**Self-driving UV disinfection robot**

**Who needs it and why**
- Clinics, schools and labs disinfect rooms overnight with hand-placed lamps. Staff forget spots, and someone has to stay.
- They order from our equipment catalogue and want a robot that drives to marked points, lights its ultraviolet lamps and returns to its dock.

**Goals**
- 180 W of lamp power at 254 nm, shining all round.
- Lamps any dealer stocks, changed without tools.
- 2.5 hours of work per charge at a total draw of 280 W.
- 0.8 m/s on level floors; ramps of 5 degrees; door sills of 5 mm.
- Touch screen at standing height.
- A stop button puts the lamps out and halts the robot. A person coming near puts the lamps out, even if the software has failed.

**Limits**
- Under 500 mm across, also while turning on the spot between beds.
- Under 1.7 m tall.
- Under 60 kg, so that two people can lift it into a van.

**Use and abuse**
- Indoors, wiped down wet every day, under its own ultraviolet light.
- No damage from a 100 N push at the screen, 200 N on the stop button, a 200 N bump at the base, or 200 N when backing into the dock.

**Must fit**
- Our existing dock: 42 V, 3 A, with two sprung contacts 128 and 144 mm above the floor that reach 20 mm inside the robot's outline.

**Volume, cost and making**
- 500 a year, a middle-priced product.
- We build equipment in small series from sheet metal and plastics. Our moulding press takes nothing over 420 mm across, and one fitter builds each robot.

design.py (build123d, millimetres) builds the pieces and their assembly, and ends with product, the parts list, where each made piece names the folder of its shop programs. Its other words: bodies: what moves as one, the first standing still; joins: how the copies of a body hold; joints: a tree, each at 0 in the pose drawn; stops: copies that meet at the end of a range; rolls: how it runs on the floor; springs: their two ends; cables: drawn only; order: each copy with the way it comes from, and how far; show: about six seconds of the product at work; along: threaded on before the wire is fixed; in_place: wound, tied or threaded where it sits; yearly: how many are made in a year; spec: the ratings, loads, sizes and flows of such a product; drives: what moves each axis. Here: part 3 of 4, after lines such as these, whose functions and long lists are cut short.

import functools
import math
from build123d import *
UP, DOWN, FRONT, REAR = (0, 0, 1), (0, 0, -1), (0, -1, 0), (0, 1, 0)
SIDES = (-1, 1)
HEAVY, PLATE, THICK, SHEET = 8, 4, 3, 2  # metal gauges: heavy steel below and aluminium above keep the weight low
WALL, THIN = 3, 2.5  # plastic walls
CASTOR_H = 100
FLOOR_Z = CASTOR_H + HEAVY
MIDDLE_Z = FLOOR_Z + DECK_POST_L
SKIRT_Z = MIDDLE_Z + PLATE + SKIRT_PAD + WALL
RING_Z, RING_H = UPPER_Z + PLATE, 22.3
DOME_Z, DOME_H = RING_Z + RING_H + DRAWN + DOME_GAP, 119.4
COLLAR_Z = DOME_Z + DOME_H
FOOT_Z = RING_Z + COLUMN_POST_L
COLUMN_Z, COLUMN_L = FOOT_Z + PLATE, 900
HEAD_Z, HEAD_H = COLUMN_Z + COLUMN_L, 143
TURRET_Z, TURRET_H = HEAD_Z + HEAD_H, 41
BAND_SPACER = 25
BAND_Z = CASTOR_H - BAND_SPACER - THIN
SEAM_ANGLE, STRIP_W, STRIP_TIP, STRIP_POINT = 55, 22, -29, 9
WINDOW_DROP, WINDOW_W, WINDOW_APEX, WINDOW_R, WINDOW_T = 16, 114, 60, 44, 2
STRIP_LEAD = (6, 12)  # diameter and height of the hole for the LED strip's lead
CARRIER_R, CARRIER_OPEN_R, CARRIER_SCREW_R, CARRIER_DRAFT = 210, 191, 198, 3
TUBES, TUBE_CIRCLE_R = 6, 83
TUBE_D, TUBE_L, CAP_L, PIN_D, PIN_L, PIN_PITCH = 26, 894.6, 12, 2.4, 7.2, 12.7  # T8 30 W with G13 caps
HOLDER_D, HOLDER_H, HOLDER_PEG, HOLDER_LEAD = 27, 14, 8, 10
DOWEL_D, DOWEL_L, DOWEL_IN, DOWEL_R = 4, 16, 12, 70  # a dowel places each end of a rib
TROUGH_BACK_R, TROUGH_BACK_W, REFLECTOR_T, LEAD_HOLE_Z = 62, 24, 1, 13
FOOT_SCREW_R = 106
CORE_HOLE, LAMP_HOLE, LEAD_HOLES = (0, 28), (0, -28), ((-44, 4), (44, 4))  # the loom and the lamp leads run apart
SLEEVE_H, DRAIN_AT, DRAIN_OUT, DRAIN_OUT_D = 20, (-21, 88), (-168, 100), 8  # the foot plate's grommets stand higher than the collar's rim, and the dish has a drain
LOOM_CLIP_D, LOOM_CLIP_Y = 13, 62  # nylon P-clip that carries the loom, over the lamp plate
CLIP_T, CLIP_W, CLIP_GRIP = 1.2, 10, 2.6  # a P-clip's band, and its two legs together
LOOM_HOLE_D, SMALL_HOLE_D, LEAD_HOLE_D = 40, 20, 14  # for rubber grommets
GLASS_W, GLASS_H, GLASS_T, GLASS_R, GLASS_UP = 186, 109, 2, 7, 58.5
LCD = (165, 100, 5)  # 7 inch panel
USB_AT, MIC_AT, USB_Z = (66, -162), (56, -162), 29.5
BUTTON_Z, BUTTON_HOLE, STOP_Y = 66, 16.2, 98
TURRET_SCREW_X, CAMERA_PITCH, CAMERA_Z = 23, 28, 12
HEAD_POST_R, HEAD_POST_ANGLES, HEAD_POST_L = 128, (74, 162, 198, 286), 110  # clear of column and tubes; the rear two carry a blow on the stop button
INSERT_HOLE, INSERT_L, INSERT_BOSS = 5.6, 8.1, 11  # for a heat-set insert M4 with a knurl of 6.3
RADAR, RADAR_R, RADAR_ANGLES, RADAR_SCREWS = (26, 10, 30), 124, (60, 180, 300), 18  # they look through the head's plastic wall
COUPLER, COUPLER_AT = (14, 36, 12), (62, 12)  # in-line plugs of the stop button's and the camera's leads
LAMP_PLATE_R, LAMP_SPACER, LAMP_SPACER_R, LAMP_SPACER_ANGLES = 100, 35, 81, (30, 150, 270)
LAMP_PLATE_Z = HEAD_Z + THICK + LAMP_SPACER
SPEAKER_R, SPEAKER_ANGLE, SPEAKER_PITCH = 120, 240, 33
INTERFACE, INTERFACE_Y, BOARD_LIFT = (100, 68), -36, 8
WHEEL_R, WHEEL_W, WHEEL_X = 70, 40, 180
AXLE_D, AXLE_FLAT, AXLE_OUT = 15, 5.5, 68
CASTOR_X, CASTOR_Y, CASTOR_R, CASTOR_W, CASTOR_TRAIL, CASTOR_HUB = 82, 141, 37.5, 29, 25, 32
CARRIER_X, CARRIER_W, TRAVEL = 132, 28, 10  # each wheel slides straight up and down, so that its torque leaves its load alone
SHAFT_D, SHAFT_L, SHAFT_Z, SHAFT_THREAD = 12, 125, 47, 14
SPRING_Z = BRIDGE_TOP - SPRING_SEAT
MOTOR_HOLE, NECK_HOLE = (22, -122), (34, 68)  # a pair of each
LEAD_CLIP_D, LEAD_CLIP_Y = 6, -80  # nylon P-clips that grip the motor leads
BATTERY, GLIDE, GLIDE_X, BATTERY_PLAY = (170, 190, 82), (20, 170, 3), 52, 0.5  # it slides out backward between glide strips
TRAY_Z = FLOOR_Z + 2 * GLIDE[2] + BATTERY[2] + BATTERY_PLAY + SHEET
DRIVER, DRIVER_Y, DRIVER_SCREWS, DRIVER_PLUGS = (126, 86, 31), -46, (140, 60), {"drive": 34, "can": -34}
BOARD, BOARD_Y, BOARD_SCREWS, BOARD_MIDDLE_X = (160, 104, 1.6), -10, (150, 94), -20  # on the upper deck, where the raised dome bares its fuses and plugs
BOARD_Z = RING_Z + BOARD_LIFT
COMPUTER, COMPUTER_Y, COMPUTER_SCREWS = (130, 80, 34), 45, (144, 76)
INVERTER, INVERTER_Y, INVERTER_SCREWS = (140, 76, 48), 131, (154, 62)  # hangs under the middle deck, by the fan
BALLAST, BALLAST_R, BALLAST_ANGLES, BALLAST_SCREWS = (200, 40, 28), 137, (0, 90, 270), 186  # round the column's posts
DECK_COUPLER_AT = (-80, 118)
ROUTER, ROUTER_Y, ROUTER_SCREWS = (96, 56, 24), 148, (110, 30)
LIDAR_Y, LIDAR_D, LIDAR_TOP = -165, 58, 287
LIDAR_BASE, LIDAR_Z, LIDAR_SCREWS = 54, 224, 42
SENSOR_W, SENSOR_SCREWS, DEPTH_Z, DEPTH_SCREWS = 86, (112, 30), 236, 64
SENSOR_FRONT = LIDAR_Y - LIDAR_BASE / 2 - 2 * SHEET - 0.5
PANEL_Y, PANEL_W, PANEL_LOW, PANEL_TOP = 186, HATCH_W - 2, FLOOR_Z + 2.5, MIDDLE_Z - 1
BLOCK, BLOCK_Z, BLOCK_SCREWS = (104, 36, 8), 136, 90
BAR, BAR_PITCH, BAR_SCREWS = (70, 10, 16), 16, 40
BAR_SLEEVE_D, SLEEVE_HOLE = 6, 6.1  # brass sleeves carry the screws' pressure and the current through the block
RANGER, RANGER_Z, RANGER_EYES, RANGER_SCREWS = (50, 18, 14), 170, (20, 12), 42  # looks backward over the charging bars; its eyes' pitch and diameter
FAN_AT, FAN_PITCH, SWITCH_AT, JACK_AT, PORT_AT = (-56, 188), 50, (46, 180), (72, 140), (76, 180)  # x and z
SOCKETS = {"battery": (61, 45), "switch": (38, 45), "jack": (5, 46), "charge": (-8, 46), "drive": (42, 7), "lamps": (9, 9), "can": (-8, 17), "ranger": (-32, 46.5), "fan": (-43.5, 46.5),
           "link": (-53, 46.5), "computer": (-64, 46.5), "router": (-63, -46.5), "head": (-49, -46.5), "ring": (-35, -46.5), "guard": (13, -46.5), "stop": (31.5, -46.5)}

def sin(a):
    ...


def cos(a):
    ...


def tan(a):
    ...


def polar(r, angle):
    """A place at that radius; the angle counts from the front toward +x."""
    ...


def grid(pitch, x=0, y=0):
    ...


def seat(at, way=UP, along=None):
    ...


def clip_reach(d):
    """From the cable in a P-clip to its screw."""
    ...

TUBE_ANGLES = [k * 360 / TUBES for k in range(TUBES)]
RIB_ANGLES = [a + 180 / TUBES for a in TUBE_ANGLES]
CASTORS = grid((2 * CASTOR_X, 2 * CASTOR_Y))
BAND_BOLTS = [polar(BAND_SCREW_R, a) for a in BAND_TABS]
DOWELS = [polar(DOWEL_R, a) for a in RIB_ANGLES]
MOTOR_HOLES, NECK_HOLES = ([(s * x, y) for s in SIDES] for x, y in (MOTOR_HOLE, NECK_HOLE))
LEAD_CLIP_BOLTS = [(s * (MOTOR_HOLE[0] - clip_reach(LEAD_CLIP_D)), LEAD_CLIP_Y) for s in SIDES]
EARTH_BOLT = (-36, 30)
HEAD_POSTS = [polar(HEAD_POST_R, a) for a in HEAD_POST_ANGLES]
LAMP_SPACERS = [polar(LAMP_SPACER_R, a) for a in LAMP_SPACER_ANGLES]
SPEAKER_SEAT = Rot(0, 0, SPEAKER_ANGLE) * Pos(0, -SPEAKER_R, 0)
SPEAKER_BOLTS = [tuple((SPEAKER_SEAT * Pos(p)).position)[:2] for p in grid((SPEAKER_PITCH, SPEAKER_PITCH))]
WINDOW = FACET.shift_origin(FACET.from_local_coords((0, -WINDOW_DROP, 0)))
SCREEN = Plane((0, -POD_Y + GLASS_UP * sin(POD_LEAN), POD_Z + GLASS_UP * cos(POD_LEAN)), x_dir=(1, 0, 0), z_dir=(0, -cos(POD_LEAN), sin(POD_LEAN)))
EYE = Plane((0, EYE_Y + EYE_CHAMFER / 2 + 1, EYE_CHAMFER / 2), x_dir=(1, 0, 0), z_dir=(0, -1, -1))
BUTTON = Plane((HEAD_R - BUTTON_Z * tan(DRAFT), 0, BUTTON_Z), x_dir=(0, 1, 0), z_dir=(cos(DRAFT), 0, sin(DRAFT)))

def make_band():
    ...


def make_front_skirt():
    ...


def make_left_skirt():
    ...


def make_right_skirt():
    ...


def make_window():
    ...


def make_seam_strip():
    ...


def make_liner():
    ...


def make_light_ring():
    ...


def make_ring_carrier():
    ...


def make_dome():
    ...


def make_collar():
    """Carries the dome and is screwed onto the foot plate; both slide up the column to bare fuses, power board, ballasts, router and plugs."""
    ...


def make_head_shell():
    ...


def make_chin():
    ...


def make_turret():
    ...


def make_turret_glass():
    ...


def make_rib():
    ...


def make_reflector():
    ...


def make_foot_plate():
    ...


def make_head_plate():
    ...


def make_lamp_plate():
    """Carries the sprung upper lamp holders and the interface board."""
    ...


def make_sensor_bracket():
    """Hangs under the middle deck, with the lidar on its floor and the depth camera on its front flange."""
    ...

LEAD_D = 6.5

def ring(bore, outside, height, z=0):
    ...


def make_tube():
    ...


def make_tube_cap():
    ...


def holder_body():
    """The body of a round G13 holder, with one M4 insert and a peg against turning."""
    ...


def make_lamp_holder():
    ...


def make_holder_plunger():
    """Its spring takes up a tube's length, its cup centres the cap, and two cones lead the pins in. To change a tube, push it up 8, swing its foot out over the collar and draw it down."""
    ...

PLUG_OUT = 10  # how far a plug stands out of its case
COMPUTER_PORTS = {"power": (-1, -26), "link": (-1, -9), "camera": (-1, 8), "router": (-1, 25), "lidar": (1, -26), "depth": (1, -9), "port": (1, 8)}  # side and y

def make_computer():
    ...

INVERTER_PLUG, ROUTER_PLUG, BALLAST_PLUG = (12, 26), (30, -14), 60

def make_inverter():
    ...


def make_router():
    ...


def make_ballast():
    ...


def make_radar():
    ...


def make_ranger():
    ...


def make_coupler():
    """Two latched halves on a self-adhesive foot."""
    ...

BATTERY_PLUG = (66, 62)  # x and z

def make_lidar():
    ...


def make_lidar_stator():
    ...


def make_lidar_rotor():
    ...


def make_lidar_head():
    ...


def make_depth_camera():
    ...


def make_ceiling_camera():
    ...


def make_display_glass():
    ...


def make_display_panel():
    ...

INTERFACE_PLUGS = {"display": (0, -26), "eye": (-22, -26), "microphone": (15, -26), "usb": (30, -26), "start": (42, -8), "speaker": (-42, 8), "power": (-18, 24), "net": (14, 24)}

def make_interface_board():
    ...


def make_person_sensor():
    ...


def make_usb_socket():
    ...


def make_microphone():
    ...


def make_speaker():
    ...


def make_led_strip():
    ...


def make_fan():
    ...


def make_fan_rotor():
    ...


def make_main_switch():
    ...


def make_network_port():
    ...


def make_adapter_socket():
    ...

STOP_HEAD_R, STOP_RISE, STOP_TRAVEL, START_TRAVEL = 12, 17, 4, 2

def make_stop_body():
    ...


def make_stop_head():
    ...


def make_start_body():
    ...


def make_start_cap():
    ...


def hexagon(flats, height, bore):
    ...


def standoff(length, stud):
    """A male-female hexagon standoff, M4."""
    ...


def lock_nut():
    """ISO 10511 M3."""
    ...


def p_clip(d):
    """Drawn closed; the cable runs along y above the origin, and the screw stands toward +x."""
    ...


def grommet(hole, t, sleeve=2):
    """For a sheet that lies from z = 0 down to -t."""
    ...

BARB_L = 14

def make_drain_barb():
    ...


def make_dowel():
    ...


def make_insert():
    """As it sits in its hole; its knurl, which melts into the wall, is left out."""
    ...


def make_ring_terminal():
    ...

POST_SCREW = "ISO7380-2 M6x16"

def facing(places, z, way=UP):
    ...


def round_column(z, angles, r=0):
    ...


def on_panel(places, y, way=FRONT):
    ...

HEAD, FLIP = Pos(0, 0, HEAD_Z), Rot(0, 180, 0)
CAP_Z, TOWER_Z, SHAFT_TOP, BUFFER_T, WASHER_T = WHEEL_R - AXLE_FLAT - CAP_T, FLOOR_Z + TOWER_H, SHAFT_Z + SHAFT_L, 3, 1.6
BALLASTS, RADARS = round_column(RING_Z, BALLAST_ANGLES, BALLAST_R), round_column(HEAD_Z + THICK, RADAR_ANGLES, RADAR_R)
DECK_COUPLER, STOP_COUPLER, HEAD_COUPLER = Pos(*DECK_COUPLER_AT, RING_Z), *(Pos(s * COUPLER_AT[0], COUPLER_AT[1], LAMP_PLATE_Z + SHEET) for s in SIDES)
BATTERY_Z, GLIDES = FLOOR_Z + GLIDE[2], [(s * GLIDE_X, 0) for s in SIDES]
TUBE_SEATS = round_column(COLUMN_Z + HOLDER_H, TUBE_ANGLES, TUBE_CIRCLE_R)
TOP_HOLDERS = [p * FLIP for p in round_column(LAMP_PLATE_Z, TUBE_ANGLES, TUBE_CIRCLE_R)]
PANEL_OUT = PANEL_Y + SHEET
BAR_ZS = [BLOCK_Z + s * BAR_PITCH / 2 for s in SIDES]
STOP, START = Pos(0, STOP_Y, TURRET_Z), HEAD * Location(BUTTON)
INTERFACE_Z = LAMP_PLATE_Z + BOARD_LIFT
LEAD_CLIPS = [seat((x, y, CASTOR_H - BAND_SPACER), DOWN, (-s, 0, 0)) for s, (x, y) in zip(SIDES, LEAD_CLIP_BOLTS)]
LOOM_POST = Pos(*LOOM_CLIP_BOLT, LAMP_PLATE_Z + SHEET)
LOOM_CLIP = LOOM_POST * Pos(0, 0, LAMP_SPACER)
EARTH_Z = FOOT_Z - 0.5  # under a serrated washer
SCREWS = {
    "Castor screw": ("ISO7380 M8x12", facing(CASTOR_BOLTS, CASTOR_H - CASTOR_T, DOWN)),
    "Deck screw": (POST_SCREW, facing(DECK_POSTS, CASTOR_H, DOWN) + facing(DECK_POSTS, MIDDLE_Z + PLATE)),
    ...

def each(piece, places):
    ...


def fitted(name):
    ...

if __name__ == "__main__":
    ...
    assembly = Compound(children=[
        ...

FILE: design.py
        *each(ring(4.2, BAR_SLEEVE_D, BLOCK[2]), on_panel(grid((BAR_SCREWS, BAR_PITCH), 0, BLOCK_Z), PANEL_OUT, REAR)),  # Bar sleeve
        *each(make_ranger(), on_panel([(0, RANGER_Z)], PANEL_Y, REAR)),  # Rear ranger
        *each(make_ring_terminal(), [*on_panel([(-BAR_SCREWS / 2, z) for z in BAR_ZS], PANEL_OUT), seat((*EARTH_BOLT, EARTH_Z), DOWN, (-1, 0, 0))]),  # Ring terminal
        Pos(*EARTH_BOLT, EARTH_Z) * ring(4.3, 8, FOOT_Z - EARTH_Z),  # Earth washer-1
        *each(make_fan(), on_panel([FAN_AT], PANEL_Y)),  # Fan frame
        *each(make_fan_rotor(), on_panel([FAN_AT], PANEL_Y)),  # Fan rotor
        *each(make_main_switch(), on_panel([SWITCH_AT], PANEL_OUT, REAR)),  # Main switch
        *each(make_network_port(), on_panel([PORT_AT], PANEL_OUT, REAR)),  # Network port
        *each(make_adapter_socket(), on_panel([JACK_AT], PANEL_OUT, REAR)),  # Adapter socket
        *each(hexagon(14, 4, 12), on_panel([JACK_AT], PANEL_Y)),  # Adapter socket nut
        Pos(0, COMPUTER_Y, TRAY_Z) * make_computer(),  # Computer-1
        Pos(0, LIDAR_Y, LIDAR_Z) * make_sensor_bracket(),  # Sensor bracket-1
        Pos(0, LIDAR_Y, LIDAR_Z) * make_lidar(),  # Lidar-1
        Pos(0, LIDAR_Y, LIDAR_Z) * make_lidar_stator(),  # Lidar stator-1
        Pos(0, LIDAR_Y, LIDAR_Z) * make_lidar_rotor(),  # Lidar rotor-1
        Pos(0, LIDAR_Y, LIDAR_Z) * make_lidar_head(),  # Lidar head-1
        *each(make_depth_camera(), on_panel([(0, DEPTH_Z)], SENSOR_FRONT)),  # Depth camera
        Pos(0, 0, BAND_Z) * make_band(),  # Band-1
        *each(standoff(BAND_SPACER, 6), facing(BAND_BOLTS + LEAD_CLIP_BOLTS, CASTOR_H, DOWN)),  # Band standoff
        *each(p_clip(LEAD_CLIP_D), [p * Pos(-clip_reach(LEAD_CLIP_D), 0) for p in LEAD_CLIPS]),  # Lead clip
        Pos(0, 0, SKIRT_Z) * make_front_skirt(),  # Front skirt-1
        Pos(0, 0, SKIRT_Z) * make_left_skirt(),  # Left skirt-1
        Pos(0, 0, SKIRT_Z) * make_right_skirt(),  # Right skirt-1
        *each(make_seam_strip(), round_column(SKIRT_Z, (-SEAM_ANGLE, SEAM_ANGLE))),  # Seam strip
        Pos(0, 0, SKIRT_Z) * Location(WINDOW.offset(-WINDOW_T)) * make_window(),  # Window-1
        Pos(0, 0, SKIRT_Z) * make_liner(),  # Slot liner-1
        Pos(0, 0, RING_Z) * make_light_ring(),  # Light ring-1
        Pos(0, 0, RING_Z) * make_ring_carrier(),  # Ring carrier-1
        Pos(0, 0, RING_Z) * make_led_strip(),  # LED strip-1
        *each(make_inverter(), facing([(0, INVERTER_Y)], MIDDLE_Z, DOWN)),  # Inverter
        Pos(0, ROUTER_Y, RING_Z) * make_router(),  # Router-1
        Pos(0, 0, DOME_Z) * make_dome(),  # Dome-1
        Pos(0, 0, COLLAR_Z) * make_collar(),  # Collar-1
        Pos(0, 0, FOOT_Z) * make_foot_plate(),  # Foot plate-1
        *each(make_rib(), round_column(COLUMN_Z, RIB_ANGLES)),  # Rib
        *each(make_reflector(), round_column(COLUMN_Z, TUBE_ANGLES)),  # Reflector
        *each(make_dowel(), facing(DOWELS, COLUMN_Z + DOWEL_IN, DOWN) + facing(DOWELS, HEAD_Z - DOWEL_IN)),  # Rib dowel
        Pos(*DRAIN_AT, FOOT_Z) * make_drain_barb(),  # Drain barb-1
        *each(make_ballast(), BALLASTS),  # Ballast
        *each(make_lamp_holder(), round_column(COLUMN_Z, TUBE_ANGLES, TUBE_CIRCLE_R)),  # Lamp holder
        *each(holder_body(), TOP_HOLDERS),  # Sprung holder
        *each(make_holder_plunger(), TOP_HOLDERS),  # Holder plunger
        *each(make_tube(), TUBE_SEATS),  # UV lamp
        *each(make_tube_cap(), TUBE_SEATS + [p * Pos(0, 0, TUBE_L) * FLIP for p in TUBE_SEATS]),  # UV lamp cap
        HEAD * make_head_plate(),  # Head plate-1
        *each(standoff(LAMP_SPACER, 6), [*facing(LAMP_SPACERS, HEAD_Z + THICK), LOOM_POST]),  # Lamp standoff
        LOOM_CLIP * Pos(-clip_reach(LOOM_CLIP_D), 0) * p_clip(LOOM_CLIP_D),  # Loom clip-1
        Pos(0, 0, LAMP_PLATE_Z) * make_lamp_plate(),  # Lamp plate-1
        Pos(0, INTERFACE_Y, INTERFACE_Z) * make_interface_board(),  # Interface board-1
        Pos(0, 0, HEAD_Z + THICK) * SPEAKER_SEAT * make_speaker(),  # Speaker-1
        *each(lock_nut(), facing(SPEAKER_BOLTS, HEAD_Z + THICK + SHEET)),  # Speaker nut
        *each(make_radar(), RADARS),  # Presence radar
        *each(make_coupler(), [DECK_COUPLER, HEAD_COUPLER]),  # Camera coupler
        STOP_COUPLER * make_coupler(),  # Stop coupler-1
        HEAD * make_chin(),  # Chin-1
        HEAD * Location(EYE) * make_person_sensor(),  # Person sensor-1
        HEAD * Pos(*USB_AT, USB_Z) * make_usb_socket(),  # USB socket-1
        HEAD * Pos(*MIC_AT, USB_Z) * make_microphone(),  # Microphone-1
        HEAD * make_head_shell(),  # Head shell-1
        *each(make_insert(), facing(HEAD_POSTS, HEAD_Z + THICK + HEAD_POST_L)),  # Insert
        *each(standoff(HEAD_POST_L, 6), facing(HEAD_POSTS, HEAD_Z + THICK + HEAD_POST_L, DOWN)),  # Head standoff
        HEAD * Location(SCREEN) * make_display_glass(),  # Display glass-1
        HEAD * Location(SCREEN) * make_display_panel(),  # Display panel-1
        Pos(0, 0, TURRET_Z) * make_turret(),  # Turret-1
        Pos(0, 0, TURRET_Z + TURRET_H - GLASS_T) * make_turret_glass(),  # Turret glass-1
        Pos(0, 0, TURRET_Z + CAMERA_Z) * make_ceiling_camera(),  # Ceiling camera-1
        STOP * make_stop_body(),  # Stop button-1
        STOP * make_stop_head(),  # Stop button head-1
        STOP * Pos(0, 0, -WALL - 4) * hexagon(19, 4, 16),  # Stop button nut-1
        START * make_start_body(),  # Start button-1
        START * make_start_cap(),  # Start button cap-1
        START * Pos(0, 0, -WALL - 3.3) * Rot(0, 0, 30) * hexagon(18, 3, 16),  # Start button nut-1
        *each(grommet(SMALL_HOLE_D, HEAVY), facing(MOTOR_HOLES, FLOOR_Z)),  # Motor grommet
        *each(grommet(LOOM_HOLE_D, PLATE), facing(NECK_HOLES, MIDDLE_Z + PLATE) + facing(NECK_HOLES, RING_Z)),  # Deck grommet
        *each(grommet(LOOM_HOLE_D, PLATE, SLEEVE_H), facing([CORE_HOLE, LAMP_HOLE], COLUMN_Z)),  # Sleeved grommet
        *each(grommet(LOOM_HOLE_D, THICK), facing([CORE_HOLE], HEAD_Z + THICK)),  # Head grommet
        *each(grommet(LOOM_HOLE_D, SHEET), facing([CORE_HOLE], LAMP_PLATE_Z + SHEET)),  # Lamp plate grommet
        *each(grommet(SMALL_HOLE_D, THICK), facing(LEAD_HOLES, HEAD_Z + THICK)),  # Lead grommet
        *each(grommet(LEAD_HOLE_D, REFLECTOR_T), [p * seat((0, 0, LEAD_HOLE_Z), FRONT) for p in round_column(COLUMN_Z, TUBE_ANGLES, TROUGH_BACK_R)]),  # Trough grommet
        *fitted("Castor screw"),  # Castor screw
        *fitted("Deck screw"),  # Deck screw
        *fitted("Neck screw"),  # Neck screw
        *fitted("Column screw"),  # Column screw
        *fitted("Bush screw"),  # Bush screw
        *fitted("Tower screw"),  # Tower screw
        *fitted("Axle screw"),  # Axle screw
        *fitted("Shaft screw"),  # Shaft screw
        *fitted("Buffer screw"),  # Buffer screw
        *fitted("Clip screw"),  # Clip screw
        *fitted("Strap screw"),  # Strap screw
        *fitted("Lug screw"),  # Lug screw
        *fitted("Driver screw"),  # Driver screw
        *fitted("Board screw"),  # Board screw
        *fitted("Panel screw"),  # Panel screw
        *fitted("Ranger screw"),  # Ranger screw
        *fitted("Fan screw"),  # Fan screw
        *fitted("Block screw"),  # Block screw
        *fitted("Bar screw"),  # Bar screw
        *fitted("Computer screw"),  # Computer screw
        *fitted("Bracket screw"),  # Bracket screw
        *fitted("Lidar screw"),  # Lidar screw
        *fitted("Depth screw"),  # Depth screw
        *fitted("Strip screw"),  # Strip screw
        *fitted("Skirt screw"),  # Skirt screw
        *fitted("Band screw"),  # Band screw
        *fitted("Carrier screw"),  # Carrier screw
        *fitted("Inverter screw"),  # Inverter screw
        *fitted("Router screw"),  # Router screw
        *fitted("Collar screw"),  # Collar screw
        *fitted("Dome screw"),  # Dome screw
        *fitted("Rib screw"),  # Rib screw
        *fitted("Radar screw"),  # Radar screw
        *fitted("Ballast screw"),  # Ballast screw
        *fitted("Foot holder screw"),  # Foot holder screw
        *fitted("Top holder screw"),  # Top holder screw
        *fitted("Earth screw"),  # Earth screw
        *fitted("Lamp plate screw"),  # Lamp plate screw
        *fitted("Speaker screw"),  # Speaker screw
        *fitted("Chin screw"),  # Chin screw
        *fitted("Head screw"),  # Head screw
        *fitted("Turret screw"),  # Turret screw
        *fitted("Camera screw"),  # Camera screw
    ])


# ---------------------------------------------------------------- the product

def made(folder, material, finish, **more):
    return {"folder": folder, "material": material, "finish": finish, **more}


def bought(name, material, finish, grams, **more):
    return {"bought": name, "material": material, "finish": finish, "grams": grams, **more}


def thread(d, pitch, start, end, male=False):
    return {"male": male, "d": d, "pitch": pitch, "from": list(start), "to": list(end)}


def bought_standoff(length, grams):
    return bought(f"male-female hexagon standoff M4 x {length} + 6, 7 across flats, steel", "zinc steel", "zinc steel", grams,
                  threads=[thread(4, 0.7, (0, 0, 0), (0, 0, -6), True), thread(4, 0.7, (0, 0, length), (0, 0, length - 9))])


def bought_grommet(hole, t, grams):
    return bought(f"rubber grommet for a {hole} mm hole, {t} mm panel", "rubber EPDM", "black rubber", grams)


def names(piece, *numbers):
    return [f"{piece}-{k}" for k in numbers]


def first(piece, count, start=1):
    return names(piece, *range(start, start + count))


def put(copies, way=UP, travel=40):
    return {"put": [copies] if isinstance(copies, str) else copies, "from": list(way), "travel": travel}

def drive(name, count=None, start=1):
    """The step that drives in those screws, each along its axis."""
    places = SCREWS[name][1]
    return put(first(name, count or len(places), start), [round(v, 4) for v in places[start - 1].z_axis.direction], 25)


def group(name, way, travel, base, *steps):
    return [{"group": name, "steps": [{"put": [base]}, *steps]}, put("@" + name, way, travel)]


def cable(d, finish, *corners, start="chassis"):
    """A cable along straight runs, with a bend of four diameters' radius in each corner where there is room."""
    points = [Vector(p) for p in corners]
    runs = [b - a for a, b in zip(points, points[1:])]
    needs = [0, *(4 * d * tan(a.get_angle(b) / 2) for a, b in zip(runs, runs[1:])), 0]
    shares = [min(1, (run.length - 0.5) / max(a + b, 0.01)) for run, a, b in zip(runs, needs, needs[1:])]
    stations = [(points[0], runs[0])]
    for k in range(1, len(runs)):
        leg = needs[k] * min(shares[k - 1], shares[k])
        stations += [(points[k] - runs[k - 1].normalized() * leg, runs[k - 1]), (points[k] + runs[k].normalized() * leg, runs[k])]
    stations.append((points[-1], runs[-1]))
    return {"d": d, "finish": finish, "through": [[start if k < 2 else "chassis", [round(v, 2) for v in p], [round(v, 3) for v in way.normalized()]] for k, (p, way) in enumerate(stations)]}


SOCKET_Z, LOOM_Z, PORT_Z, TOP_Z = BOARD_Z + BOARD[2] + 4, BOARD_Z + 52, TRAY_Z + 22, LAMP_PLATE_Z + SHEET
LEAD_Z = CASTOR_H - BAND_SPACER - CLIP_T - LEAD_CLIP_D / 2
LAYER_ZS = (MIDDLE_Z - 17, MIDDLE_Z - 10)  # two layers of leads run under the middle deck
# Each lead's place in the neck's grommets: side, layer and y. Power goes down on the left, signals on the right.
NECK = {"drive+": (1, 0, -11), "drive-": (1, 1, -11), "mains": (1, 0, -5.5), "lamps": (1, 1, -5.5), "switch+": (1, 0, 0), "switch-": (1, 1, 0), "battery+": (1, 0, 5), "battery-": (1, 1, 5),
        "charge": (1, 0, 10), "jack": (1, 1, 10), "can": (-1, 0, -8.5), "computer": (-1, 1, -11), "link": (-1, 0, -3), "camera": (-1, 1, -6), "router": (-1, 1, 0), "ranger": (-1, 0, 3),
        "drain": (-1, 0, 9.5), "fan": (-1, 1, 8)}
BUNDLE = {"stop": (-3.9, -1), "guard": (0, -4.2), "camera": (3.9, -1), "head": (-2.4, 3.2), "net": (2.4, 3.2)}  # each lead's place in the loom's clip
BLACK, RED, BLUE, GREY, YELLOW, PALE = "black plastic", "red plastic", "blue plastic", "grey plastic", "yellow plastic", "white plastic"


def socket(name, across=0, rise=0):
    """Up from a socket of the power board."""
    x, y = SOCKETS[name]
    return [(x + across, BOARD_Y + y, SOCKET_Z), (x + across, BOARD_Y + y, LOOM_Z + rise)]


def neck(name, out=0, rise=0):
    """Down through both decks, and then that far out sideways."""
    side, layer, y = NECK[name]
    x, y, z = side * (NECK_HOLE[0] - 4.5 + 9 * layer), NECK_HOLE[1] + y, LAYER_ZS[layer]
    return [(x, y, LOOM_Z + rise), (x, y, z)] + [(side * out, y, z)] * bool(out)


def fed(name, out, plug=None, across=0, rise=0):
    """From the power board into the base."""
    return socket(plug or name, across, rise) + neck(name, out, rise)


def port(name, reach):
    side, y = COMPUTER_PORTS[name]
    return [(side * (COMPUTER[0] / 2 + PLUG_OUT - 2), COMPUTER_Y + y, PORT_Z), (side * reach, COMPUTER_Y + y, PORT_Z)]


def door(x, z, depth, low):
    """A slack loop that lets the rear panel be laid aside, and the way into what stands that deep behind it."""
    side = 1 if x > -10 else -1
    return [(side * 112, 140, low), (x - side * 4, 108, low), (x, 144, z), (x, PANEL_OUT - depth, z)]


def core(name):
    """Up the column, and backward through the clip over the lamp plate."""
    u, v = BUNDLE[name]
    x, y, z = CORE_HOLE[0] + 1.5 * u, CORE_HOLE[1] - 1.5 * v, TOP_Z + LAMP_SPACER + CLIP_T + LOOM_CLIP_D / 2 + v
    return [(x, y, FOOT_Z - 40), (x, y, HEAD_Z - 60), (u, CORE_HOLE[1] - v, HEAD_Z), (u, CORE_HOLE[1] - v, z), (u, LOOM_CLIP_Y + 30, z)]


def on(place, *points):
    return [tuple((place * Pos(p)).position) for p in points]


def coupled(place, end, reach=24):
    """Out of the front (-1) or the rear (1) of a coupler."""
    return on(place, *[(0, end * (COUPLER[1] / 2 + out), COUPLER[2] / 2) for out in (0, reach)])


def plug(name, rise=17):
    x, y = INTERFACE_PLUGS[name]
    return [(x, INTERFACE_Y + y, INTERFACE_Z + 10), (x, INTERFACE_Y + y, INTERFACE_Z + 10 + rise)]


def ballast_plug(k, x, rise):
    return on(BALLASTS[k], *[(x, 0, BALLAST[2] + PLUG_OUT + up) for up in (0, rise)])


def radar_plug(k, x):
    return on(RADARS[k], *[(x, 0, RADAR[2] + 4 + up) for up in (0, 22)])


def lamp_leads(k, side, angle):
    """The two twin leads from one plug of a ballast to the ends of its tube."""
    outlet, low, high = polar(TUBE_CIRCLE_R - HOLDER_D / 2 - 1.5, angle), COLUMN_Z + HOLDER_LEAD, LAMP_PLATE_Z - HOLDER_LEAD
    lower, upper = (tuple(Vector(LAMP_HOLE) + Vector(polar(11, angle + turn)))[:2] for turn in (-15, 15))
    hole = tuple(Vector(LEAD_HOLES[0 < angle <= 180]) + Vector(polar(4, 2 * angle)))[:2]
    aside = [(38, -5, COLUMN_Z + 60), (34, 38, COLUMN_Z + 60)] if angle == 180 else []
    drop = polar(53 if angle in (0, 180) else 48, angle + 12 * (angle in (0, 180)))
    round_loom = [(*polar(54, 150), high)] if angle == 180 else []
    between_posts = lambda turn: (*polar(FOOT_SCREW_R, BALLAST_ANGLES[k] + side * (14 if k else 24) + turn), FOOT_Z - 70)
    return [cable(2.8, PALE, *ballast_plug(k, side * BALLAST_PLUG - 3, 40), between_posts(-1.5), (*lower, FOOT_Z - 35), (*lower, COLUMN_Z + 60), *aside, (*drop, COLUMN_Z + 60), (*drop, low + 6), (*polar(57, angle), low + 1), (*outlet, low)),
            cable(2.8, PALE, *ballast_plug(k, side * BALLAST_PLUG + 3, 40), between_posts(1.5), (*upper, FOOT_Z - 35), (*upper, COLUMN_Z + 120), (*hole, COLUMN_Z + 300), (*hole, high), *round_loom, (*polar(54, angle), high), (*outlet, high))]


INVERTER_IN = lambda s, reach: [(x, INVERTER_Y + s * INVERTER_PLUG[0], MIDDLE_Z - INVERTER_PLUG[1]) for x in (reach, INVERTER[0] / 2 + PLUG_OUT)]
ROUTER_IN = lambda s: [(s * ROUTER_PLUG[0], ROUTER_Y + ROUTER_PLUG[1], RING_Z + ROUTER[2] + PLUG_OUT + up) for up in (40, 0)]
DRIVER_IN = lambda x, z: [(x, DRIVER_Y + DRIVER[1] / 2 - 12, height) for height in (z, TRAY_Z + DRIVER[2] + 2)]
POLARITY = (("+", 1, RED), ("-", -1, BLACK))

# The supply rails and what they feed
#   37 V battery, 28 A at the peak, in 4 mm2: 30 A fuse on the power board, then the main switch.
#     42 V 3 A comes in from the dock's bars or the adapter socket, each through a diode of its own, and a 5 A fuse; the one that is not in use is dead.
#   37 V drive, 20 A fuse and relays K1 and K3 in series (20 A at 200 V DC): motor driver, 10 A peak a wheel; its two leads carry phases, Hall sensors and encoder through the hollow axles.
#     They end in screw-terminal plugs, which come off to draw a lead through its grommet. Commands come by CAN from the power board, which talks RS-232 to the computer.
#   37 V lamps, 10 A fuse and relays K2 and K4 in series: inverter, 6 A; its 230 V 0.9 A feeds three twin ballasts in the dome, each with four twin leads to the holders of two tubes.
#     The mains lead's earth core goes on to the foot plate. Coats are masked under screws and posts, which bonds decks, ribs and head plate; lamp leads are double-insulated.
#   12 V 3 A converter, 1.8 A drawn: computer, which feeds lidar, depth camera and ceiling camera.
#   A second 12 V 3 A converter, 1.2 A drawn: router, fan, LED ring, rear ranger, the three presence radars and the four relay coils.
#   5 V 3 A converter, 2 A drawn: the board's controller, and the head's interface board with display, speaker, person sensor, USB socket and start button.
#   The stop button's two closed contacts feed the coils of K1 and K2, and of K3 and K4. The lamps go out at once. The driver's quick-stop input ramps the wheels down at 1 m/s2,
#     and a second later both drive relays drop and the driver shorts the phases. The computers stay on. There is no holding brake: the robot parks on level floors.
#   The radars watch all round, and their contacts lie in the coil feed of K2: a person puts the lamps out without any program.
#   The controller reads both stop contacts, the radars' loop and both switched rails. It tries each relay alone before a start, refuses to start with a welded one,
#     and keeps all open until the start button is pressed; its watchdog opens them too.
CABLES = [
    *[cable(LEAD_D, BLACK, (s * (WHEEL_X - AXLE_OUT + 2), 0, WHEEL_R), (s * 72, 0, WHEEL_R), (s * MOTOR_HOLE[0], LEAD_CLIP_Y + 30, LEAD_Z), (s * MOTOR_HOLE[0], MOTOR_HOLE[1], LEAD_Z), (s * MOTOR_HOLE[0], MOTOR_HOLE[1], TRAY_Z + 16),
            (s * MOTOR_HOLE[0], DRIVER_Y - DRIVER[1] / 2 - PLUG_OUT, TRAY_Z + 16), start=f"{hand} carrier") for s, hand in zip(SIDES, ("right", "left"))],
    # From the power board into the base
    *[cable(4.4, colour, *fed("battery" + pole, 94 - 3 * s, "battery", 3.6 * s, 3 * s), (94 - 3 * s, 104, 196), (104 - 3 * s, 146 - 3 * s, BATTERY_Z + BATTERY_PLUG[1]),
            *[(BATTERY_PLUG[0] + 3.6 * s, y, BATTERY_Z + BATTERY_PLUG[1]) for y in (146 - 3 * s, BATTERY[1] / 2 + PLUG_OUT)]) for pole, s, colour in POLARITY],
    *[cable(4.4, RED, *fed("switch" + pole, 106 - 3 * s, "switch", 3.6 * s, 12 + 3 * s), (106 - 3 * s, 104, 190), *door(SWITCH_AT[0] + 5 + 5 * s, SWITCH_AT[1] + 5.5, 26, 156 + 3 * s)) for pole, s, _ in POLARITY],
    *[cable(2.5, colour, *[(x + s * 1.3, y - s * 1.3, z) for x, y, z in fed("charge", 114, rise=22)], (114 + s * 1.5, 108, 185), (100 + s * 1.5, 140, 124 + s * 1.3), (30, 116, 124 + s * 1.3), (14, 150, z), (14, PANEL_OUT - 2.4, z), (16.5 - BAR_SCREWS / 2, PANEL_OUT - 2.4, z))
      for (_, s, colour), z in zip(POLARITY, BAR_ZS[::-1])],
    cable(3.5, BLACK, *fed("jack", 119, rise=28), (118, 110, 185), *door(*JACK_AT, 18.5, 134)),
    *[cable(3.4, colour, *fed("drive" + pole, 0, "drive", 2.5 * s, -8)[:-1], (*neck("drive" + pole)[1][:2], LAYER_ZS[1]), *DRIVER_IN(DRIVER_PLUGS["drive"] - 3 * s, LAYER_ZS[1])) for pole, s, colour in POLARITY],
    cable(4, GREY, *fed("can", 0, rise=-8)[:-1], (*neck("can")[1][:2], LAYER_ZS[1] + 1), *DRIVER_IN(DRIVER_PLUGS["can"], LAYER_ZS[1] + 1)),
    cable(5, RED, *fed("lamps", 124, rise=-4), (124, 86, LAYER_ZS[1]), *INVERTER_IN(-1, 112)),
    cable(3.5, RED, *fed("computer", 116, rise=-6), *port("power", 116)[::-1]),
    cable(3, GREY, *fed("link", 106), *port("link", 106)[::-1]),
    cable(3, BLACK, *fed("ranger", 108, rise=6), (-108, 104, 190), (-100, 142, 140), (-30, 116, 152), (0, 140, RANGER_Z), (0, PANEL_Y - RANGER[2] - 4, RANGER_Z)),
    cable(3, BLACK, *fed("fan", 98, rise=12), (-98, 104, 190), *door(FAN_AT[0] - 27, FAN_AT[1] - 12, 17, 152)),
    # From the computer
    cable(3.5, BLACK, *port("depth", 110), (104, -140, PORT_Z), (60, SENSOR_FRONT - 6.5, DEPTH_Z), (DEPTH_SCREWS / 2 - 4, SENSOR_FRONT - 6.5, DEPTH_Z)),
    cable(4, BLACK, *port("lidar", 100), (100, -104, LIDAR_Z + 18), (0, -104, LIDAR_Z + 18), (0, LIDAR_Y + LIDAR_BASE / 2 + 6, LIDAR_Z + 18)),
    cable(5, BLUE, *port("port", 152), (152, 130, PORT_Z - 20), (125, 135, 150), (100, 122, 165), (PORT_AT[0], 132, PORT_AT[1] + 2), (PORT_AT[0], PANEL_OUT - 22, PORT_AT[1])),
    cable(4.5, BLUE, *port("router", 140), (-140, NECK_HOLE[1], LAYER_ZS[1] + 4), *neck("router", rise=20)[::-1], *ROUTER_IN(-1)),
    cable(4, GREY, *port("camera", 128), *neck("camera", 128, 20)[::-1], (DECK_COUPLER_AT[0] - 6, 78, LOOM_Z + 20), *coupled(DECK_COUPLER, -1, 18)[::-1]),
    # In the dome
    cable(3, RED, *socket("router", rise=30), *ROUTER_IN(1)),
    cable(3, BLACK, *socket("ring", rise=-8), (60, -20, LOOM_Z - 8), (CARRIER_R - 36, 20, LOOM_Z - 8), (CARRIER_R - 36, 0, RING_Z + STRIP_LEAD[1]), (CARRIER_R + 0.4, 0, RING_Z + STRIP_LEAD[1])),
    cable(5, PALE, *INVERTER_IN(1, 150)[::-1], *neck("mains", 150, 36)[::-1], (80, 10, LOOM_Z + 36), *ballast_plug(1, 8, 40)[::-1]),
    cable(5, PALE, *ballast_plug(1, -8, 26), (*polar(BALLAST_R, 45), LOOM_Z + 4), *ballast_plug(0, 8, 26)[::-1]),
    cable(5, PALE, *ballast_plug(0, -8, 26), (*polar(BALLAST_R, -45), LOOM_Z + 4), *ballast_plug(2, 8, 26)[::-1]),
    cable(3, "green plastic", *ballast_plug(2, -8, 40), (EARTH_BOLT[0] - 36, EARTH_BOLT[1], FOOT_Z - 40), (EARTH_BOLT[0] - 36, EARTH_BOLT[1], EARTH_Z - 2.4), (EARTH_BOLT[0] - 16.5, EARTH_BOLT[1], EARTH_Z - 2.4)),
    *[lead for k, side, angle in ((0, -1, 0), (0, 1, 180), (1, -1, 60), (1, 1, 120), (2, -1, 240), (2, 1, 300)) for lead in lamp_leads(k, side, angle)],
    # The drain's hose, 4 x 6, lets what runs into the collar's dish out under the bottom plate
    cable(6, "clear", (*DRAIN_AT, FOOT_Z - BARB_L + 6), (*DRAIN_AT, FOOT_Z - 50), *neck("drain", 160, 10), (*DRAIN_OUT, 205), (*DRAIN_OUT, CASTOR_H - 15)),
    # Up the column, with a plug at each end
    cable(4, YELLOW, *socket("stop", rise=14), *core("stop"), (-COUPLER_AT[0], 80, TOP_Z + 24), *coupled(STOP_COUPLER, 1)[::-1]),
    cable(4, BLACK, *socket("guard", rise=20), *core("guard"), *radar_plug(1, 0)[::-1]),
    cable(4.5, BLACK, *socket("head", rise=20), *core("head"), (-44, 88, TOP_Z + 52), (-36, 10, TOP_Z + 52), *plug("power", 30)[::-1]),
    cable(4.5, BLUE, *ROUTER_IN(0)[::-1], (22, 110, LOOM_Z + 40), *core("net"), (44, 88, TOP_Z + 52), (36, 10, TOP_Z + 52), *plug("net", 30)[::-1]),
    cable(4, GREY, *coupled(DECK_COUPLER, 1, 22), (DECK_COUPLER_AT[0], 150, LOOM_Z + 20), (-50, 85, LOOM_Z + 45), *core("camera"), (COUPLER_AT[0], 80, TOP_Z + 24), *coupled(HEAD_COUPLER, 1)[::-1]),
    # In the head. The four leads of the shell have loops, so that it can be held 160 higher while they are plugged in.
    cable(4, YELLOW, *coupled(STOP_COUPLER, -1), (-88, -44, TOP_Z + 45), (-92, 30, TOP_Z + 65), (-50, 100, TOP_Z + 35), (0, STOP_Y + 6, TURRET_Z - 62), (0, STOP_Y, TURRET_Z - 34)),
    cable(4, GREY, *coupled(HEAD_COUPLER, -1), (80, -48, TOP_Z + 62), (84, 35, TOP_Z + 72), (20, 40, TOP_Z + 68), (0, 0, TURRET_Z - 32), (0, 0, TURRET_Z + CAMERA_Z - 4)),
    cable(3, GREY, *plug("display", 62), (-62, -45, TOP_Z + 78), (-60, -98, TOP_Z + 45), *on(HEAD * Location(SCREEN), *[(0, 0, -LCD[2] - back) for back in (36, 4)])),
    cable(3, BLACK, *plug("start", 62), (48, 50, TOP_Z + 80), (72, 56, TOP_Z + 40), *on(START, *[(0, 0, -back) for back in (62, 33)])),
    *[cable(3, BLACK, *radar_plug(1, 5 * s), *[(*polar(108, 180 + s * a), HEAD_Z + 52) for a in (25, 60, 95)], *radar_plug(1 + s, 0)[::-1]) for s in SIDES],
    cable(3, BLACK, *plug("eye"), *on(HEAD * Location(EYE), *[(0, 0, -THIN - back) for back in (66, 9)])),
    *[cable(3, BLACK, *plug(name), (x - 8, y + 56, INTERFACE_Z + 14), (x, y + 36, HEAD_Z + USB_Z + 0.8), (x, y + 2, HEAD_Z + USB_Z + 0.8)) for name, (x, y) in (("usb", USB_AT), ("microphone", MIC_AT))],
    *[cable(1.5, colour, *[(x + s, y, z) for x, y, z in plug("speaker")], *[(*polar(SPEAKER_R - s, SPEAKER_ANGLE), HEAD_Z + THICK + up) for up in (60, 18)]) for _, s, colour in POLARITY],
]

STEEL, ALUMINIUM, WHITE, SILVER = "mild steel S235", "aluminium 5052-H32", "#f4f4f4 paint", "#8a929a paint"
HUB = "brushless hub motor 5.5 inch, 36 V 150 W, 4.5 N m, with Hall sensors and 4096-count encoder"
CASTOR = "black swivel castor, top plate 77 x 67, round polyurethane tread 75 x 29, 75 kg"
LAMP = "germicidal UV-C lamp T8 30 W, G13"
SPRUNG_HOLDER = "round lamp holder G13 with a sprung plunger and centring cup, 12 mm of travel, ceramic, 250 V 2 A"
DAMPER = "miniature hydraulic damper 16 x 40, stroke 24, 400 N s/m both ways, studs M6 and M4"
LIDAR = "spinning lidar with brushless motor, 905 nm, 20 m, 270 degrees, 12 V 3 W"
DISPLAY = "touch display 7 inch 1024 x 600 with cover glass, 5 V 2 W"
FAN = "axial fan 60 x 60 x 15, 12 V 1.6 W"
JACK = "DC barrel socket, panel 5.5 x 2.5, M12, 48 V 5 A"
STOP_BUTTON = "emergency stop switch for a 16 mm hole, red mushroom 24, twist release, 2 NC"
START_BUTTON = "panel push button 16 mm, momentary, flush, 3 A, lit green"
HANDS = (("right", -1, 1), ("left", 1, 2))  # name, side and number of the copy
CORNERS = ("front right", "rear right", "front left", "rear left")  # as CASTORS
CARRIED = ("Guide shaft", "Shaft screw", "Drop buffer", "Buffer washer", "Buffer screw", "Axle screw")  # two of each on a wheel carrier
pair = lambda piece, k: first(piece, 2, 2 * k - 1)
hub_fixed = lambda k: [f"Hub {part}-{k}" for part in ("axle", "stator", "coils", "encoder")] + pair("Hub inner ring", k)
hub_turning = lambda k: [f"Hub {part}-{k}" for part in ("shell", "magnets", "cover", "seal")] + [f"Tyre-{k}"] + pair("Hub outer ring", k)
CLINCHED = {"Battery strap-1": first("Clinch nut", 8), **{f"Panel lug-{k}": [f"Clinch nut-{8 + k}"] for k in range(1, 5)}, "Sensor bracket-1": first("Small clinch nut", 2),
            "Upper deck-1": first("Deck standoff", 6), "Head plate-1": first("Clinch nut", 3, 13), "Lamp plate-1": first("Board standoff", 4) + ["Clinch nut-16"]}
lug = lambda k, way: group(f"lug {k}", way, 40, f"Panel lug-{k}", put(CLINCHED[f"Panel lug-{k}"], FRONT))
outward = lambda angle: (sin(angle), -cos(angle), 0)

product = {
    "name": "UV-C disinfection robot",
    "yearly": 500,
    "pieces": {
        "Bottom plate": made("bottom_plate", STEEL, "black paint"),
        "Middle deck": made("middle_deck", STEEL, "black paint"),
        "Upper deck": made("upper_deck", STEEL, "black paint"),
        "Deck post": made("deck_post", "free-cutting steel 11SMnPb30", "zinc steel"),
        "Neck post": made("neck_post", "free-cutting steel 11SMnPb30", "zinc steel"),
        "Column post": made("column_post", "free-cutting steel 11SMnPb30", "zinc steel"),
        "Wheel carrier": made("wheel_carrier", "aluminium 6061-T6", "black anodised aluminium"),
        "Axle cap": made("axle_cap", STEEL, "black paint"),
        "Spring": made("spring", "spring steel", "blackened steel"),
        "Spring tower": made("spring_tower", STEEL, "zinc steel"),
        "Battery pad": made("battery_pad", "foam", "black foam"),  # closed-cell EPDM
        "Panel lug": made("panel_lug", STEEL, "zinc steel"),
        "Battery strap": made("battery_strap", STEEL, "zinc steel"),
        "Power board": made("power_board", "FR4", "green plastic"),
        "Rear panel": made("rear_panel", STEEL, WHITE),
        "Contact block": made("contact_block", "acetal (POM)", BLACK),
        "Charging bar": made("charging_bar", "brass C360", "nickel"),
        "Sensor bracket": made("sensor_bracket", STEEL, "black paint"),
        "Band": made("band", "ABS", SILVER),
        "Front skirt": made("front_skirt", "ABS", WHITE),
        "Left skirt": made("left_skirt", "ABS", WHITE),
        "Right skirt": made("right_skirt", "ABS", WHITE),
        "Seam strip": made("seam_strip", "ABS", WHITE),
        "Window": made("window", "acrylic", "#202224 plastic"),  # passes infrared
        "Slot liner": made("slot_liner", "ABS", BLACK),
        "Light ring": made("light_ring", "acrylic", "#a4f0fc plastic"),
        "Ring carrier": made("ring_carrier", "ABS", "#5a6268 paint"),
        "Dome": made("dome", "ABS", WHITE),
        "Collar": made("collar", "ABS", "#8a90a0 paint"),
        "Foot plate": made("foot_plate", STEEL, WHITE),
        "Rib": made("rib", "aluminium 6063-T6", "#dadada paint"),
        "Reflector": made("reflector", "aluminium 1050-H14", "#aef6fc anodised aluminium"),
        "Head plate": made("head_plate", ALUMINIUM, WHITE),
        "Lamp plate": made("lamp_plate", ALUMINIUM, "aluminium"),
        "Chin": made("chin", "ABS", WHITE),
        "Head shell": made("head_shell", "ABS", WHITE),
        "Turret": made("turret", "ABS", WHITE),
        "Turret glass": made("turret_glass", "acrylic", "#303234 plastic"),  # passes infrared
        "Castor plate": bought(CASTOR, "steel", "black paint", 150),
        "Castor fork": bought(CASTOR, "steel", "black paint", 190),
        "Castor wheel": bought(CASTOR, "polyurethane on nylon", "#2c2c2c plastic", 105),
        "Guide shaft": bought(f"hardened and ground linear shaft {SHAFT_D} g6 x {SHAFT_L}, tapped M6 at both ends", "hardened shaft steel", "chrome", 104,
                              threads=[thread(6, 1, (0, 0, 0), (0, 0, SHAFT_THREAD)), thread(6, 1, (0, 0, SHAFT_L), (0, 0, SHAFT_L - SHAFT_THREAD))]),
        "Guide bush": bought("linear ball bush LMHP12LUU, long, sealed, with pilot and oval flange", "bearing steel", "steel", 105),
        "Damper": bought(DAMPER, "aluminium", "black anodised aluminium", 24, threads=[thread(6, 1, (0, 0, 0), (0, 0, 14), True)]),
        "Damper rod": bought(DAMPER, "steel", "chrome", 8, threads=[thread(4, 0.7, (0, 0, 0), (0, 0, -5), True)]),
        "Damper nut": bought("serrated flange nut M6, class 8, zinc plated, DIN 6923", "steel, class 8", "zinc steel", 3.8, threads=[thread(6, 1, (0, 0, 0), (0, 0, 6))]),
        "Drop buffer": bought("self-adhesive rubber washer 13 x 20 x 3", "rubber", "black rubber", 0.8),
        "Buffer washer": bought("large washer M6 x 20", "zinc steel", "zinc steel", 3.5),
        "Bump stop": {"bought": "FOOT 12x4"},
        "Hub axle": bought(HUB, "steel", "steel", 100),
        "Hub stator": bought(HUB, "electrical steel", "steel", 560),
        "Hub coils": bought(HUB, "copper", "copper", 380),
        "Hub encoder": bought(HUB, "FR4", "green plastic", 8),
        "Hub inner ring": bought(HUB, "bearing steel", "steel", 10),
        "Hub outer ring": bought(HUB, "bearing steel", "steel", 20),
        "Hub shell": bought(HUB, "aluminium on a steel ring", "#2c2c2c paint", 420),
        "Hub magnets": bought(HUB, "neodymium magnet", "nickel", 145),
        "Hub cover": bought(HUB, "aluminium", "#2c2c2c paint", 105),
        "Hub seal": bought(HUB, "rubber NBR", "black rubber", 2),
        "Tyre": bought(HUB, "rubber", "black rubber", 210),
        "Battery": bought("lithium-ion battery pack 37 V 20.8 Ah in a steel case with a handle, 40 A protection board and thermistor", "steel case", "blue paint", 5600),
        "Battery glide": bought("self-adhesive UHMW-PE glide strip 20 x 3, 170 long", "uhmw polyethylene on an adhesive backing", "white plastic", 9.5),
        "Motor driver": bought("two-channel hub motor driver 24 to 48 V, 2 x 15 A, CAN, with precharge, quick-stop input and power-off braking", "aluminium", "black paint", 430),
        "Board standoff": {"bought": f"STANDOFF M3x{BOARD_LIFT}"},
        "Deck standoff": {"bought": f"STANDOFF M3x{PLATE + BOARD_LIFT}"},
        "Rib dowel": {"bought": f"ISO2338 {DOWEL_D}x{DOWEL_L}"},
        "Drain barb": bought("hose barb M5 for a 4 mm bore", "brass", "nickel", 2.2, threads=[thread(5, 0.8, (0, 0, 0), (0, 0, 3.5), True)]),
        "Bar sleeve": bought(f"brass spacer 4.2 x {BAR_SLEEVE_D} x {BLOCK[2]}, nickel plated", "brass", "nickel", 1),
        "Rear ranger": bought("ultrasonic ranger with infrared dock receiver, serial, 12 V 0.5 W", "abs", BLACK, 14, threads=[thread(3, 0.5, (s * RANGER_SCREWS / 2, 0, 0), (s * RANGER_SCREWS / 2, 0, -7)) for s in SIDES]),
        "Presence radar": bought("24 GHz presence sensor, 130 degrees, 8 m, with a contact that is closed while nobody is there, 12 V 0.5 W", "abs", "white plastic", 9,
                                 threads=[thread(3, 0.5, (s * RADAR_SCREWS / 2, 0, 0), (s * RADAR_SCREWS / 2, 0, 7)) for s in SIDES]),
        "Camera coupler": bought("latching USB in-line coupler on a self-adhesive foot", "pa66", BLACK, 7),
        "Stop coupler": bought("keyed, latching 4-pin in-line plug, 5 A, on a self-adhesive foot", "pa66", "yellow plastic", 6),
        "Clinch nut": {"bought": "CLINCH M4"},
        "Small clinch nut": {"bought": "CLINCH M3"},
        "Speaker nut": {"bought": "ISO10511 M3"},
        "Earth washer": bought("serrated lock washer M4, DIN 6798 A", "zinc steel", "zinc steel", 0.15),
        "Lead clip": bought(f"nylon P-clip {LEAD_CLIP_D} mm, 10 wide, M4, black", "pa6", BLACK, 0.65, flexible=True),
        "Loom clip": bought(f"nylon P-clip {LOOM_CLIP_D} mm, 10 wide, M4, black", "pa6", BLACK, 0.95, flexible=True),
        "Ring terminal": bought("ring terminal M4, blue", "tinned copper", "tin", 0.9),
        "Fan frame": bought(FAN, "pbt", BLACK, 24),
        "Fan rotor": bought(FAN, "pbt", "dark grey plastic", 17),
        "Main switch": bought("rocker switch 31 x 25, 2-pole, 48 V DC 30 A", "pa66", BLACK, 15),
        "Network port": bought("RJ45 panel coupler, snap-in", "pa66", BLACK, 7),
        "Adapter socket": bought(JACK, "pa6", BLACK, 2.6, threads=[thread(12, 1, (0, 0, 0), (0, 0, -14), True)]),
        "Adapter socket nut": bought(JACK, "brass", "nickel", 2, threads=[thread(12, 1, (0, 0, 0), (0, 0, 4))]),
        "Computer": bought("fanless x86 navigation computer with 32 GB drive, RS-232 port and inertial sensor, 12 V 15 W", "aluminium", "dark grey paint", 520),
        "Lidar": bought(LIDAR, "aluminium", "black paint", 150, threads=[thread(3, 0.5, (x, y, 0), (x, y, 6)) for x, y in grid((LIDAR_SCREWS, LIDAR_SCREWS - 6))]),
        "Lidar stator": bought(LIDAR, "copper", "copper", 14),
        "Lidar rotor": bought(LIDAR, "ferrite magnet", "dark grey plastic", 7),
        "Lidar head": bought(LIDAR, "pc", BLACK, 40),
        "Depth camera": bought("infrared stereo depth camera module, USB 5 V 2 W", "aluminium", "black paint", 18),
        "LED strip": bought("LED strip, cyan, 12 V 5 W, self-adhesive", "flexible circuit board", "white plastic", 25, flexible=True),
        "Inverter": bought("sine inverter 36 V to 230 V, 300 W, with precharge, output fuse, earth-fault and thermal cut-out", "aluminium", "aluminium", 780),
        "Router": bought("4G router 12 V 3 W with two aerials and two network ports", "steel case", "dark grey paint", 220),
        "Ballast": bought("electronic ballast 230 V, 2 x 30 W", "steel case", "white paint", 260),
        "Lamp holder": bought("round push-on lamp holder G13, ceramic, 250 V 2 A", "ceramic", "#e4e4e4 paint", 17, threads=[thread(4, 0.7, (0, 0, 0), (0, 0, 9))]),
        "Sprung holder": bought(SPRUNG_HOLDER, "ceramic", "#e4e4e4 paint", 15, threads=[thread(4, 0.7, (0, 0, 0), (0, 0, 9))]),
        "Holder plunger": bought(SPRUNG_HOLDER, "ceramic", "#e4e4e4 paint", 18),
        "UV lamp": bought(LAMP, "glass", "#6cf6ff plastic", 135),
        "UV lamp cap": bought(LAMP, "aluminium", "aluminium", 3),
        "Interface board": bought("Android controller board, quad-core 1.2 GHz, 1 GB, 5 V 5 W", "FR4", "green plastic", 60),
        "Speaker": bought("loudspeaker with square flange 40 x 40, 4 ohm 3 W", "zinc steel", "zinc steel", 44),
        "Person sensor": bought("passive infrared sensor module with lens, 5 V", "pe lens on a metal can", "white plastic", 2),
        "USB socket": bought("micro-USB panel socket", "pa6", "dark grey plastic", 1),
        "Microphone": bought("electret microphone 4 mm with sound tube", "aluminium", "black paint", 0.2),
        "Insert": bought(f"heat-set insert M4 x {INSERT_L}, knurl 6.3, for a hole of {INSERT_HOLE}", "brass", "brass", 0.8, threads=[thread(4, 0.7, (0, 0, 0), (0, 0, INSERT_L))]),
        "Band standoff": bought_standoff(BAND_SPACER, 8),
        "Lamp standoff": bought_standoff(LAMP_SPACER, 11),
        "Head standoff": bought_standoff(HEAD_POST_L, 36),
        "Display glass": bought(DISPLAY, "glass", "#0d2c58 plastic", 100),
        "Display panel": bought(DISPLAY, "steel case", "zinc steel", 150),
        "Ceiling camera": bought("infrared navigation camera module with wide lens, USB 5 V 1 W", "FR4", BLACK, 14),
        "Stop button": bought(STOP_BUTTON, "pa6", GREY, 10, threads=[thread(16, 1, (0, 0, 0), (0, 0, -12), True)]),
        "Stop button head": bought(STOP_BUTTON, "pa6", "#b01418 plastic", 6),
        "Stop button nut": bought(STOP_BUTTON, "pa6", GREY, 1.5, threads=[thread(16, 1, (0, 0, 0), (0, 0, 4))]),
        "Start button": bought(START_BUTTON, "stainless steel 304", "stainless steel", 14, threads=[thread(16, 1, (0, 0, 0), (0, 0, -15), True)]),
        "Start button cap": bought(START_BUTTON, "stainless steel 304", "stainless steel", 2.3),
        "Start button nut": bought(START_BUTTON, "brass", "nickel", 2.4, threads=[thread(16, 1, (0, 0, 0), (0, 0, 3))]),
        "Motor grommet": bought_grommet(SMALL_HOLE_D, HEAVY, 2.2),
        "Deck grommet": bought_grommet(LOOM_HOLE_D, PLATE, 6),
        "Sleeved grommet": bought(f"rubber grommet for a {LOOM_HOLE_D} mm hole, {PLATE} mm panel, with a sleeve {SLEEVE_H} high", "rubber EPDM", "black rubber", 12),
        "Head grommet": bought_grommet(LOOM_HOLE_D, THICK, 5.5),
        "Lamp plate grommet": bought_grommet(LOOM_HOLE_D, SHEET, 5),
        "Lead grommet": bought_grommet(SMALL_HOLE_D, THICK, 1.6),
        "Trough grommet": bought_grommet(LEAD_HOLE_D, REFLECTOR_T, 1),
        **{name: {"bought": size} for name, (size, _) in SCREWS.items()},
        **{name: bought("flanged button head screw M6 x 16, ISO 7380-2", "zinc steel", "zinc steel", 5, threads=[thread(6, 1, (0, 0, 0), (0, 0, -16), True)]) for name, (size, _) in SCREWS.items() if size == POST_SCREW},
        "Skirt screw": {"bought": SCREWS["Skirt screw"][0], "finish": "blackened steel"},
        **{name: {"bought": SCREWS[name][0], "finish": "zinc steel"} for name in ("Dome screw", "Bar screw")},
    },
    "bodies": {
        "chassis": ["Bottom plate-1"],
        **{f"{hand} carrier": [f"Wheel carrier-{k}", f"Axle cap-{k}", f"Damper rod-{k}", *(copy for piece in CARRIED for copy in pair(piece, k)), *hub_fixed(k)] for hand, _, k in HANDS},
        **{f"{hand} wheel": hub_turning(k) for hand, _, k in HANDS},
        **{f"{corner} fork": [f"Castor fork-{k}"] for k, corner in enumerate(CORNERS, 1)},
        **{f"{corner} roller": [f"Castor wheel-{k}"] for k, corner in enumerate(CORNERS, 1)},
        "lidar head": ["Lidar head-1", "Lidar rotor-1"],
        "stop head": ["Stop button head-1"],
        "start cap": ["Start button cap-1"],
    },
    "joins": [
        *[[copy, f"Rib-{k % TUBES + 1}", "press"] for k, copy in enumerate(first("Rib dowel", 2 * TUBES))],
        *[[copy, "Bottom plate-1", "glue"] for copy in first("Bump stop", 4) + pair("Battery glide", 1)],  # self-adhesive
        *[[f"Drop buffer-{k}", f"Buffer washer-{k}", "glue"] for k in range(1, 5)],  # self-adhesive
        *[[copy, "Battery strap-1", "glue"] for copy in pair("Battery glide", 2)],  # self-adhesive
        *[[copy, "Rear panel-1", "glue"] for copy in first("Battery pad", 2)],  # self-adhesive
        ["Camera coupler-1", "Upper deck-1", "glue"],  # self-adhesive
        *[[copy, "Lamp plate-1", "glue"] for copy in ("Camera coupler-2", "Stop coupler-1")],  # self-adhesive
        # Clinch nuts and standoffs are pressed until the sheet flows into their groove; the groove is left out
        *[[copy, sheet, "press"] for sheet, copies in CLINCHED.items() for copy in copies],
        *[[copy, "Head shell-1", "press"] for copy in first("Insert", 4)],  # knurled, and melted in with a hot tip
        ["Main switch-1", "Rear panel-1", "snap"],
        ["Network port-1", "Rear panel-1", "snap"],
        ["Window-1", "Front skirt-1", "glue"],
        ["LED strip-1", "Ring carrier-1", "glue"],  # self-adhesive
        ["Light ring-1", "Ring carrier-1", "glue"],
        ["Display glass-1", "Head shell-1", "glue"],  # double-sided tape
        ["Turret glass-1", "Turret-1", "glue"],
        ["Person sensor-1", "Chin-1", "glue"],
        ["USB socket-1", "Chin-1", "glue"],
        ["Microphone-1", "Chin-1", "glue"],
    ],
    "joints": [
        *[{"name": f"{hand} suspension", "type": "slide", "on": "chassis", "moves": f"{hand} carrier", "at": [s * CARRIER_X, 0, FLOOR_Z], "axis": [0, 0, 1], "range": [-TRAVEL, TRAVEL]} for hand, s, _ in HANDS],
        *[{"name": f"{hand} wheel", "type": "hinge", "on": f"{hand} carrier", "moves": f"{hand} wheel", "at": [s * WHEEL_X, 0, WHEEL_R], "axis": [1, 0, 0]} for hand, s, _ in HANDS],
        *[{"name": f"{corner} swivel", "type": "hinge", "on": "chassis", "moves": f"{corner} fork", "at": [x, y, CASTOR_H], "axis": [0, 0, 1]} for corner, (x, y) in zip(CORNERS, CASTORS)],
        *[{"name": f"{corner} roller", "type": "hinge", "on": f"{corner} fork", "moves": f"{corner} roller", "at": [x, y - CASTOR_TRAIL, CASTOR_R], "axis": [1, 0, 0]} for corner, (x, y) in zip(CORNERS, CASTORS)],
        {"name": "lidar", "type": "hinge", "on": "chassis", "moves": "lidar head", "at": [0, LIDAR_Y, LIDAR_TOP], "axis": [0, 0, 1]},
        {"name": "stop", "type": "slide", "on": "chassis", "moves": "stop head", "at": [0, STOP_Y, TURRET_Z], "axis": [0, 0, -1], "range": [0, STOP_TRAVEL]},
        {"name": "start", "type": "slide", "on": "chassis", "moves": "start cap", "at": list(START.position), "axis": list(-BUTTON.z_dir), "range": [0, START_TRAVEL]},
    ],
    "stops": [stop for hand, _, k in HANDS for stop in ({"joint": f"{hand} suspension", "at": TRAVEL, "between": [f"Wheel carrier-{k}", f"Bump stop-{2 * k}"]},
                                                        {"joint": f"{hand} suspension", "at": -TRAVEL, "between": [f"Drop buffer-{2 * k}", f"Guide bush-{2 * k}"]})],
    "springs": [{"copy": f"Spring-{k}", "from": [f"{hand} carrier", [s * CARRIER_X, 0, SPRING_Z]], "to": ["chassis", [s * CARRIER_X, 0, TOWER_Z]]} for hand, s, k in HANDS],
    "drives": [
        *[{"joint": f"{hand} wheel", "by": [f"Hub stator-{k}", f"Hub magnets-{k}"], "rated": 4.5, "peak": 12, "speed": round(math.degrees(800 / WHEEL_R))} for hand, _, k in HANDS],  # 0.8 m/s; the driver ramps starts and stops at 1 m/s2
        {"joint": "lidar", "by": ["Lidar stator-1", "Lidar rotor-1"], "rated": 0.005, "peak": 0.015, "speed": 3600},
    ],
    "rolls": {"along": list(FRONT), "wheels": [*[[f"{hand} wheel", f"Tyre-{k}"] for hand, _, k in HANDS], *[[f"{corner} roller", f"Castor wheel-{k}"] for k, corner in enumerate(CORNERS, 1)]]},
    "cables": CABLES,
    "order": [
        {"put": ["Bottom plate-1"]},
        put(first("Motor grommet", 2)),
        put(first("Bump stop", 4), DOWN),
        put(first("Deck post", 4)), drive("Deck screw", 4),
        put(first("Guide bush", 4)),
        *[step for hand, s, k in HANDS for step in (
            *group(f"{hand} drive", DOWN, 140, f"Wheel carrier-{k}", put(pair("Guide shaft", k), UP, 50), drive("Shaft screw", 2, 2 * k - 1), put(hub_fixed(k) + hub_turning(k), DOWN),
                   put(f"Axle cap-{k}", DOWN), drive("Axle screw", 2, 2 * k - 1)),
            put([f"Damper-{k}", f"Damper rod-{k}"], UP, 80), put(f"Spring-{k}", UP, 90))],
        drive("Bush screw"),  # the shafts have set the bushes to their own pitch
        put(first("Drop buffer", 4)), put(first("Buffer washer", 4)), drive("Buffer screw"),
        put(first("Spring tower", 2), UP, 60), drive("Tower screw"), put(first("Damper nut", 2)),
        put(first("Band standoff", len(BAND_BOLTS + LEAD_CLIP_BOLTS)), DOWN), put(first("Lead clip", 2), DOWN), drive("Clip screw", 2),
        put(pair("Battery glide", 1)), *lug(1, UP), *lug(2, UP), drive("Lug screw", 4),
        *group("tray", UP, 160, "Battery strap-1", put(CLINCHED["Battery strap-1"], DOWN), put(pair("Battery glide", 2), DOWN, 110)), drive("Strap screw"),
        put("Motor driver-1"), drive("Driver screw"), put("Computer-1"), drive("Computer screw"),  # their leads are plugged in now, and go up through the decks' grommets
        put("Seam strip-1", outward(-SEAM_ANGLE)), put("Seam strip-2", outward(SEAM_ANGLE)), drive("Strip screw"),
        *group("middle deck", UP, 80, "Middle deck-1", put(pair("Deck grommet", 1)), put(first("Neck post", 4)), drive("Neck screw", 4), put("Inverter-1", DOWN), drive("Inverter screw"),
               *lug(3, DOWN), *lug(4, DOWN), drive("Lug screw", 4, 5),
               *group("sensors", DOWN, 70, "Sensor bracket-1", put(CLINCHED["Sensor bracket-1"], REAR, 5), put(["Lidar-1", "Lidar stator-1", "Lidar rotor-1", "Lidar head-1"]), drive("Lidar screw"), put("Depth camera-1", FRONT), drive("Depth screw")), drive("Bracket screw")),
        drive("Deck screw", 4, 5),
        put("Left skirt-1", outward(90 + SEAM_ANGLE / 2), 220), put("Right skirt-1", outward(-90 - SEAM_ANGLE / 2), 220),
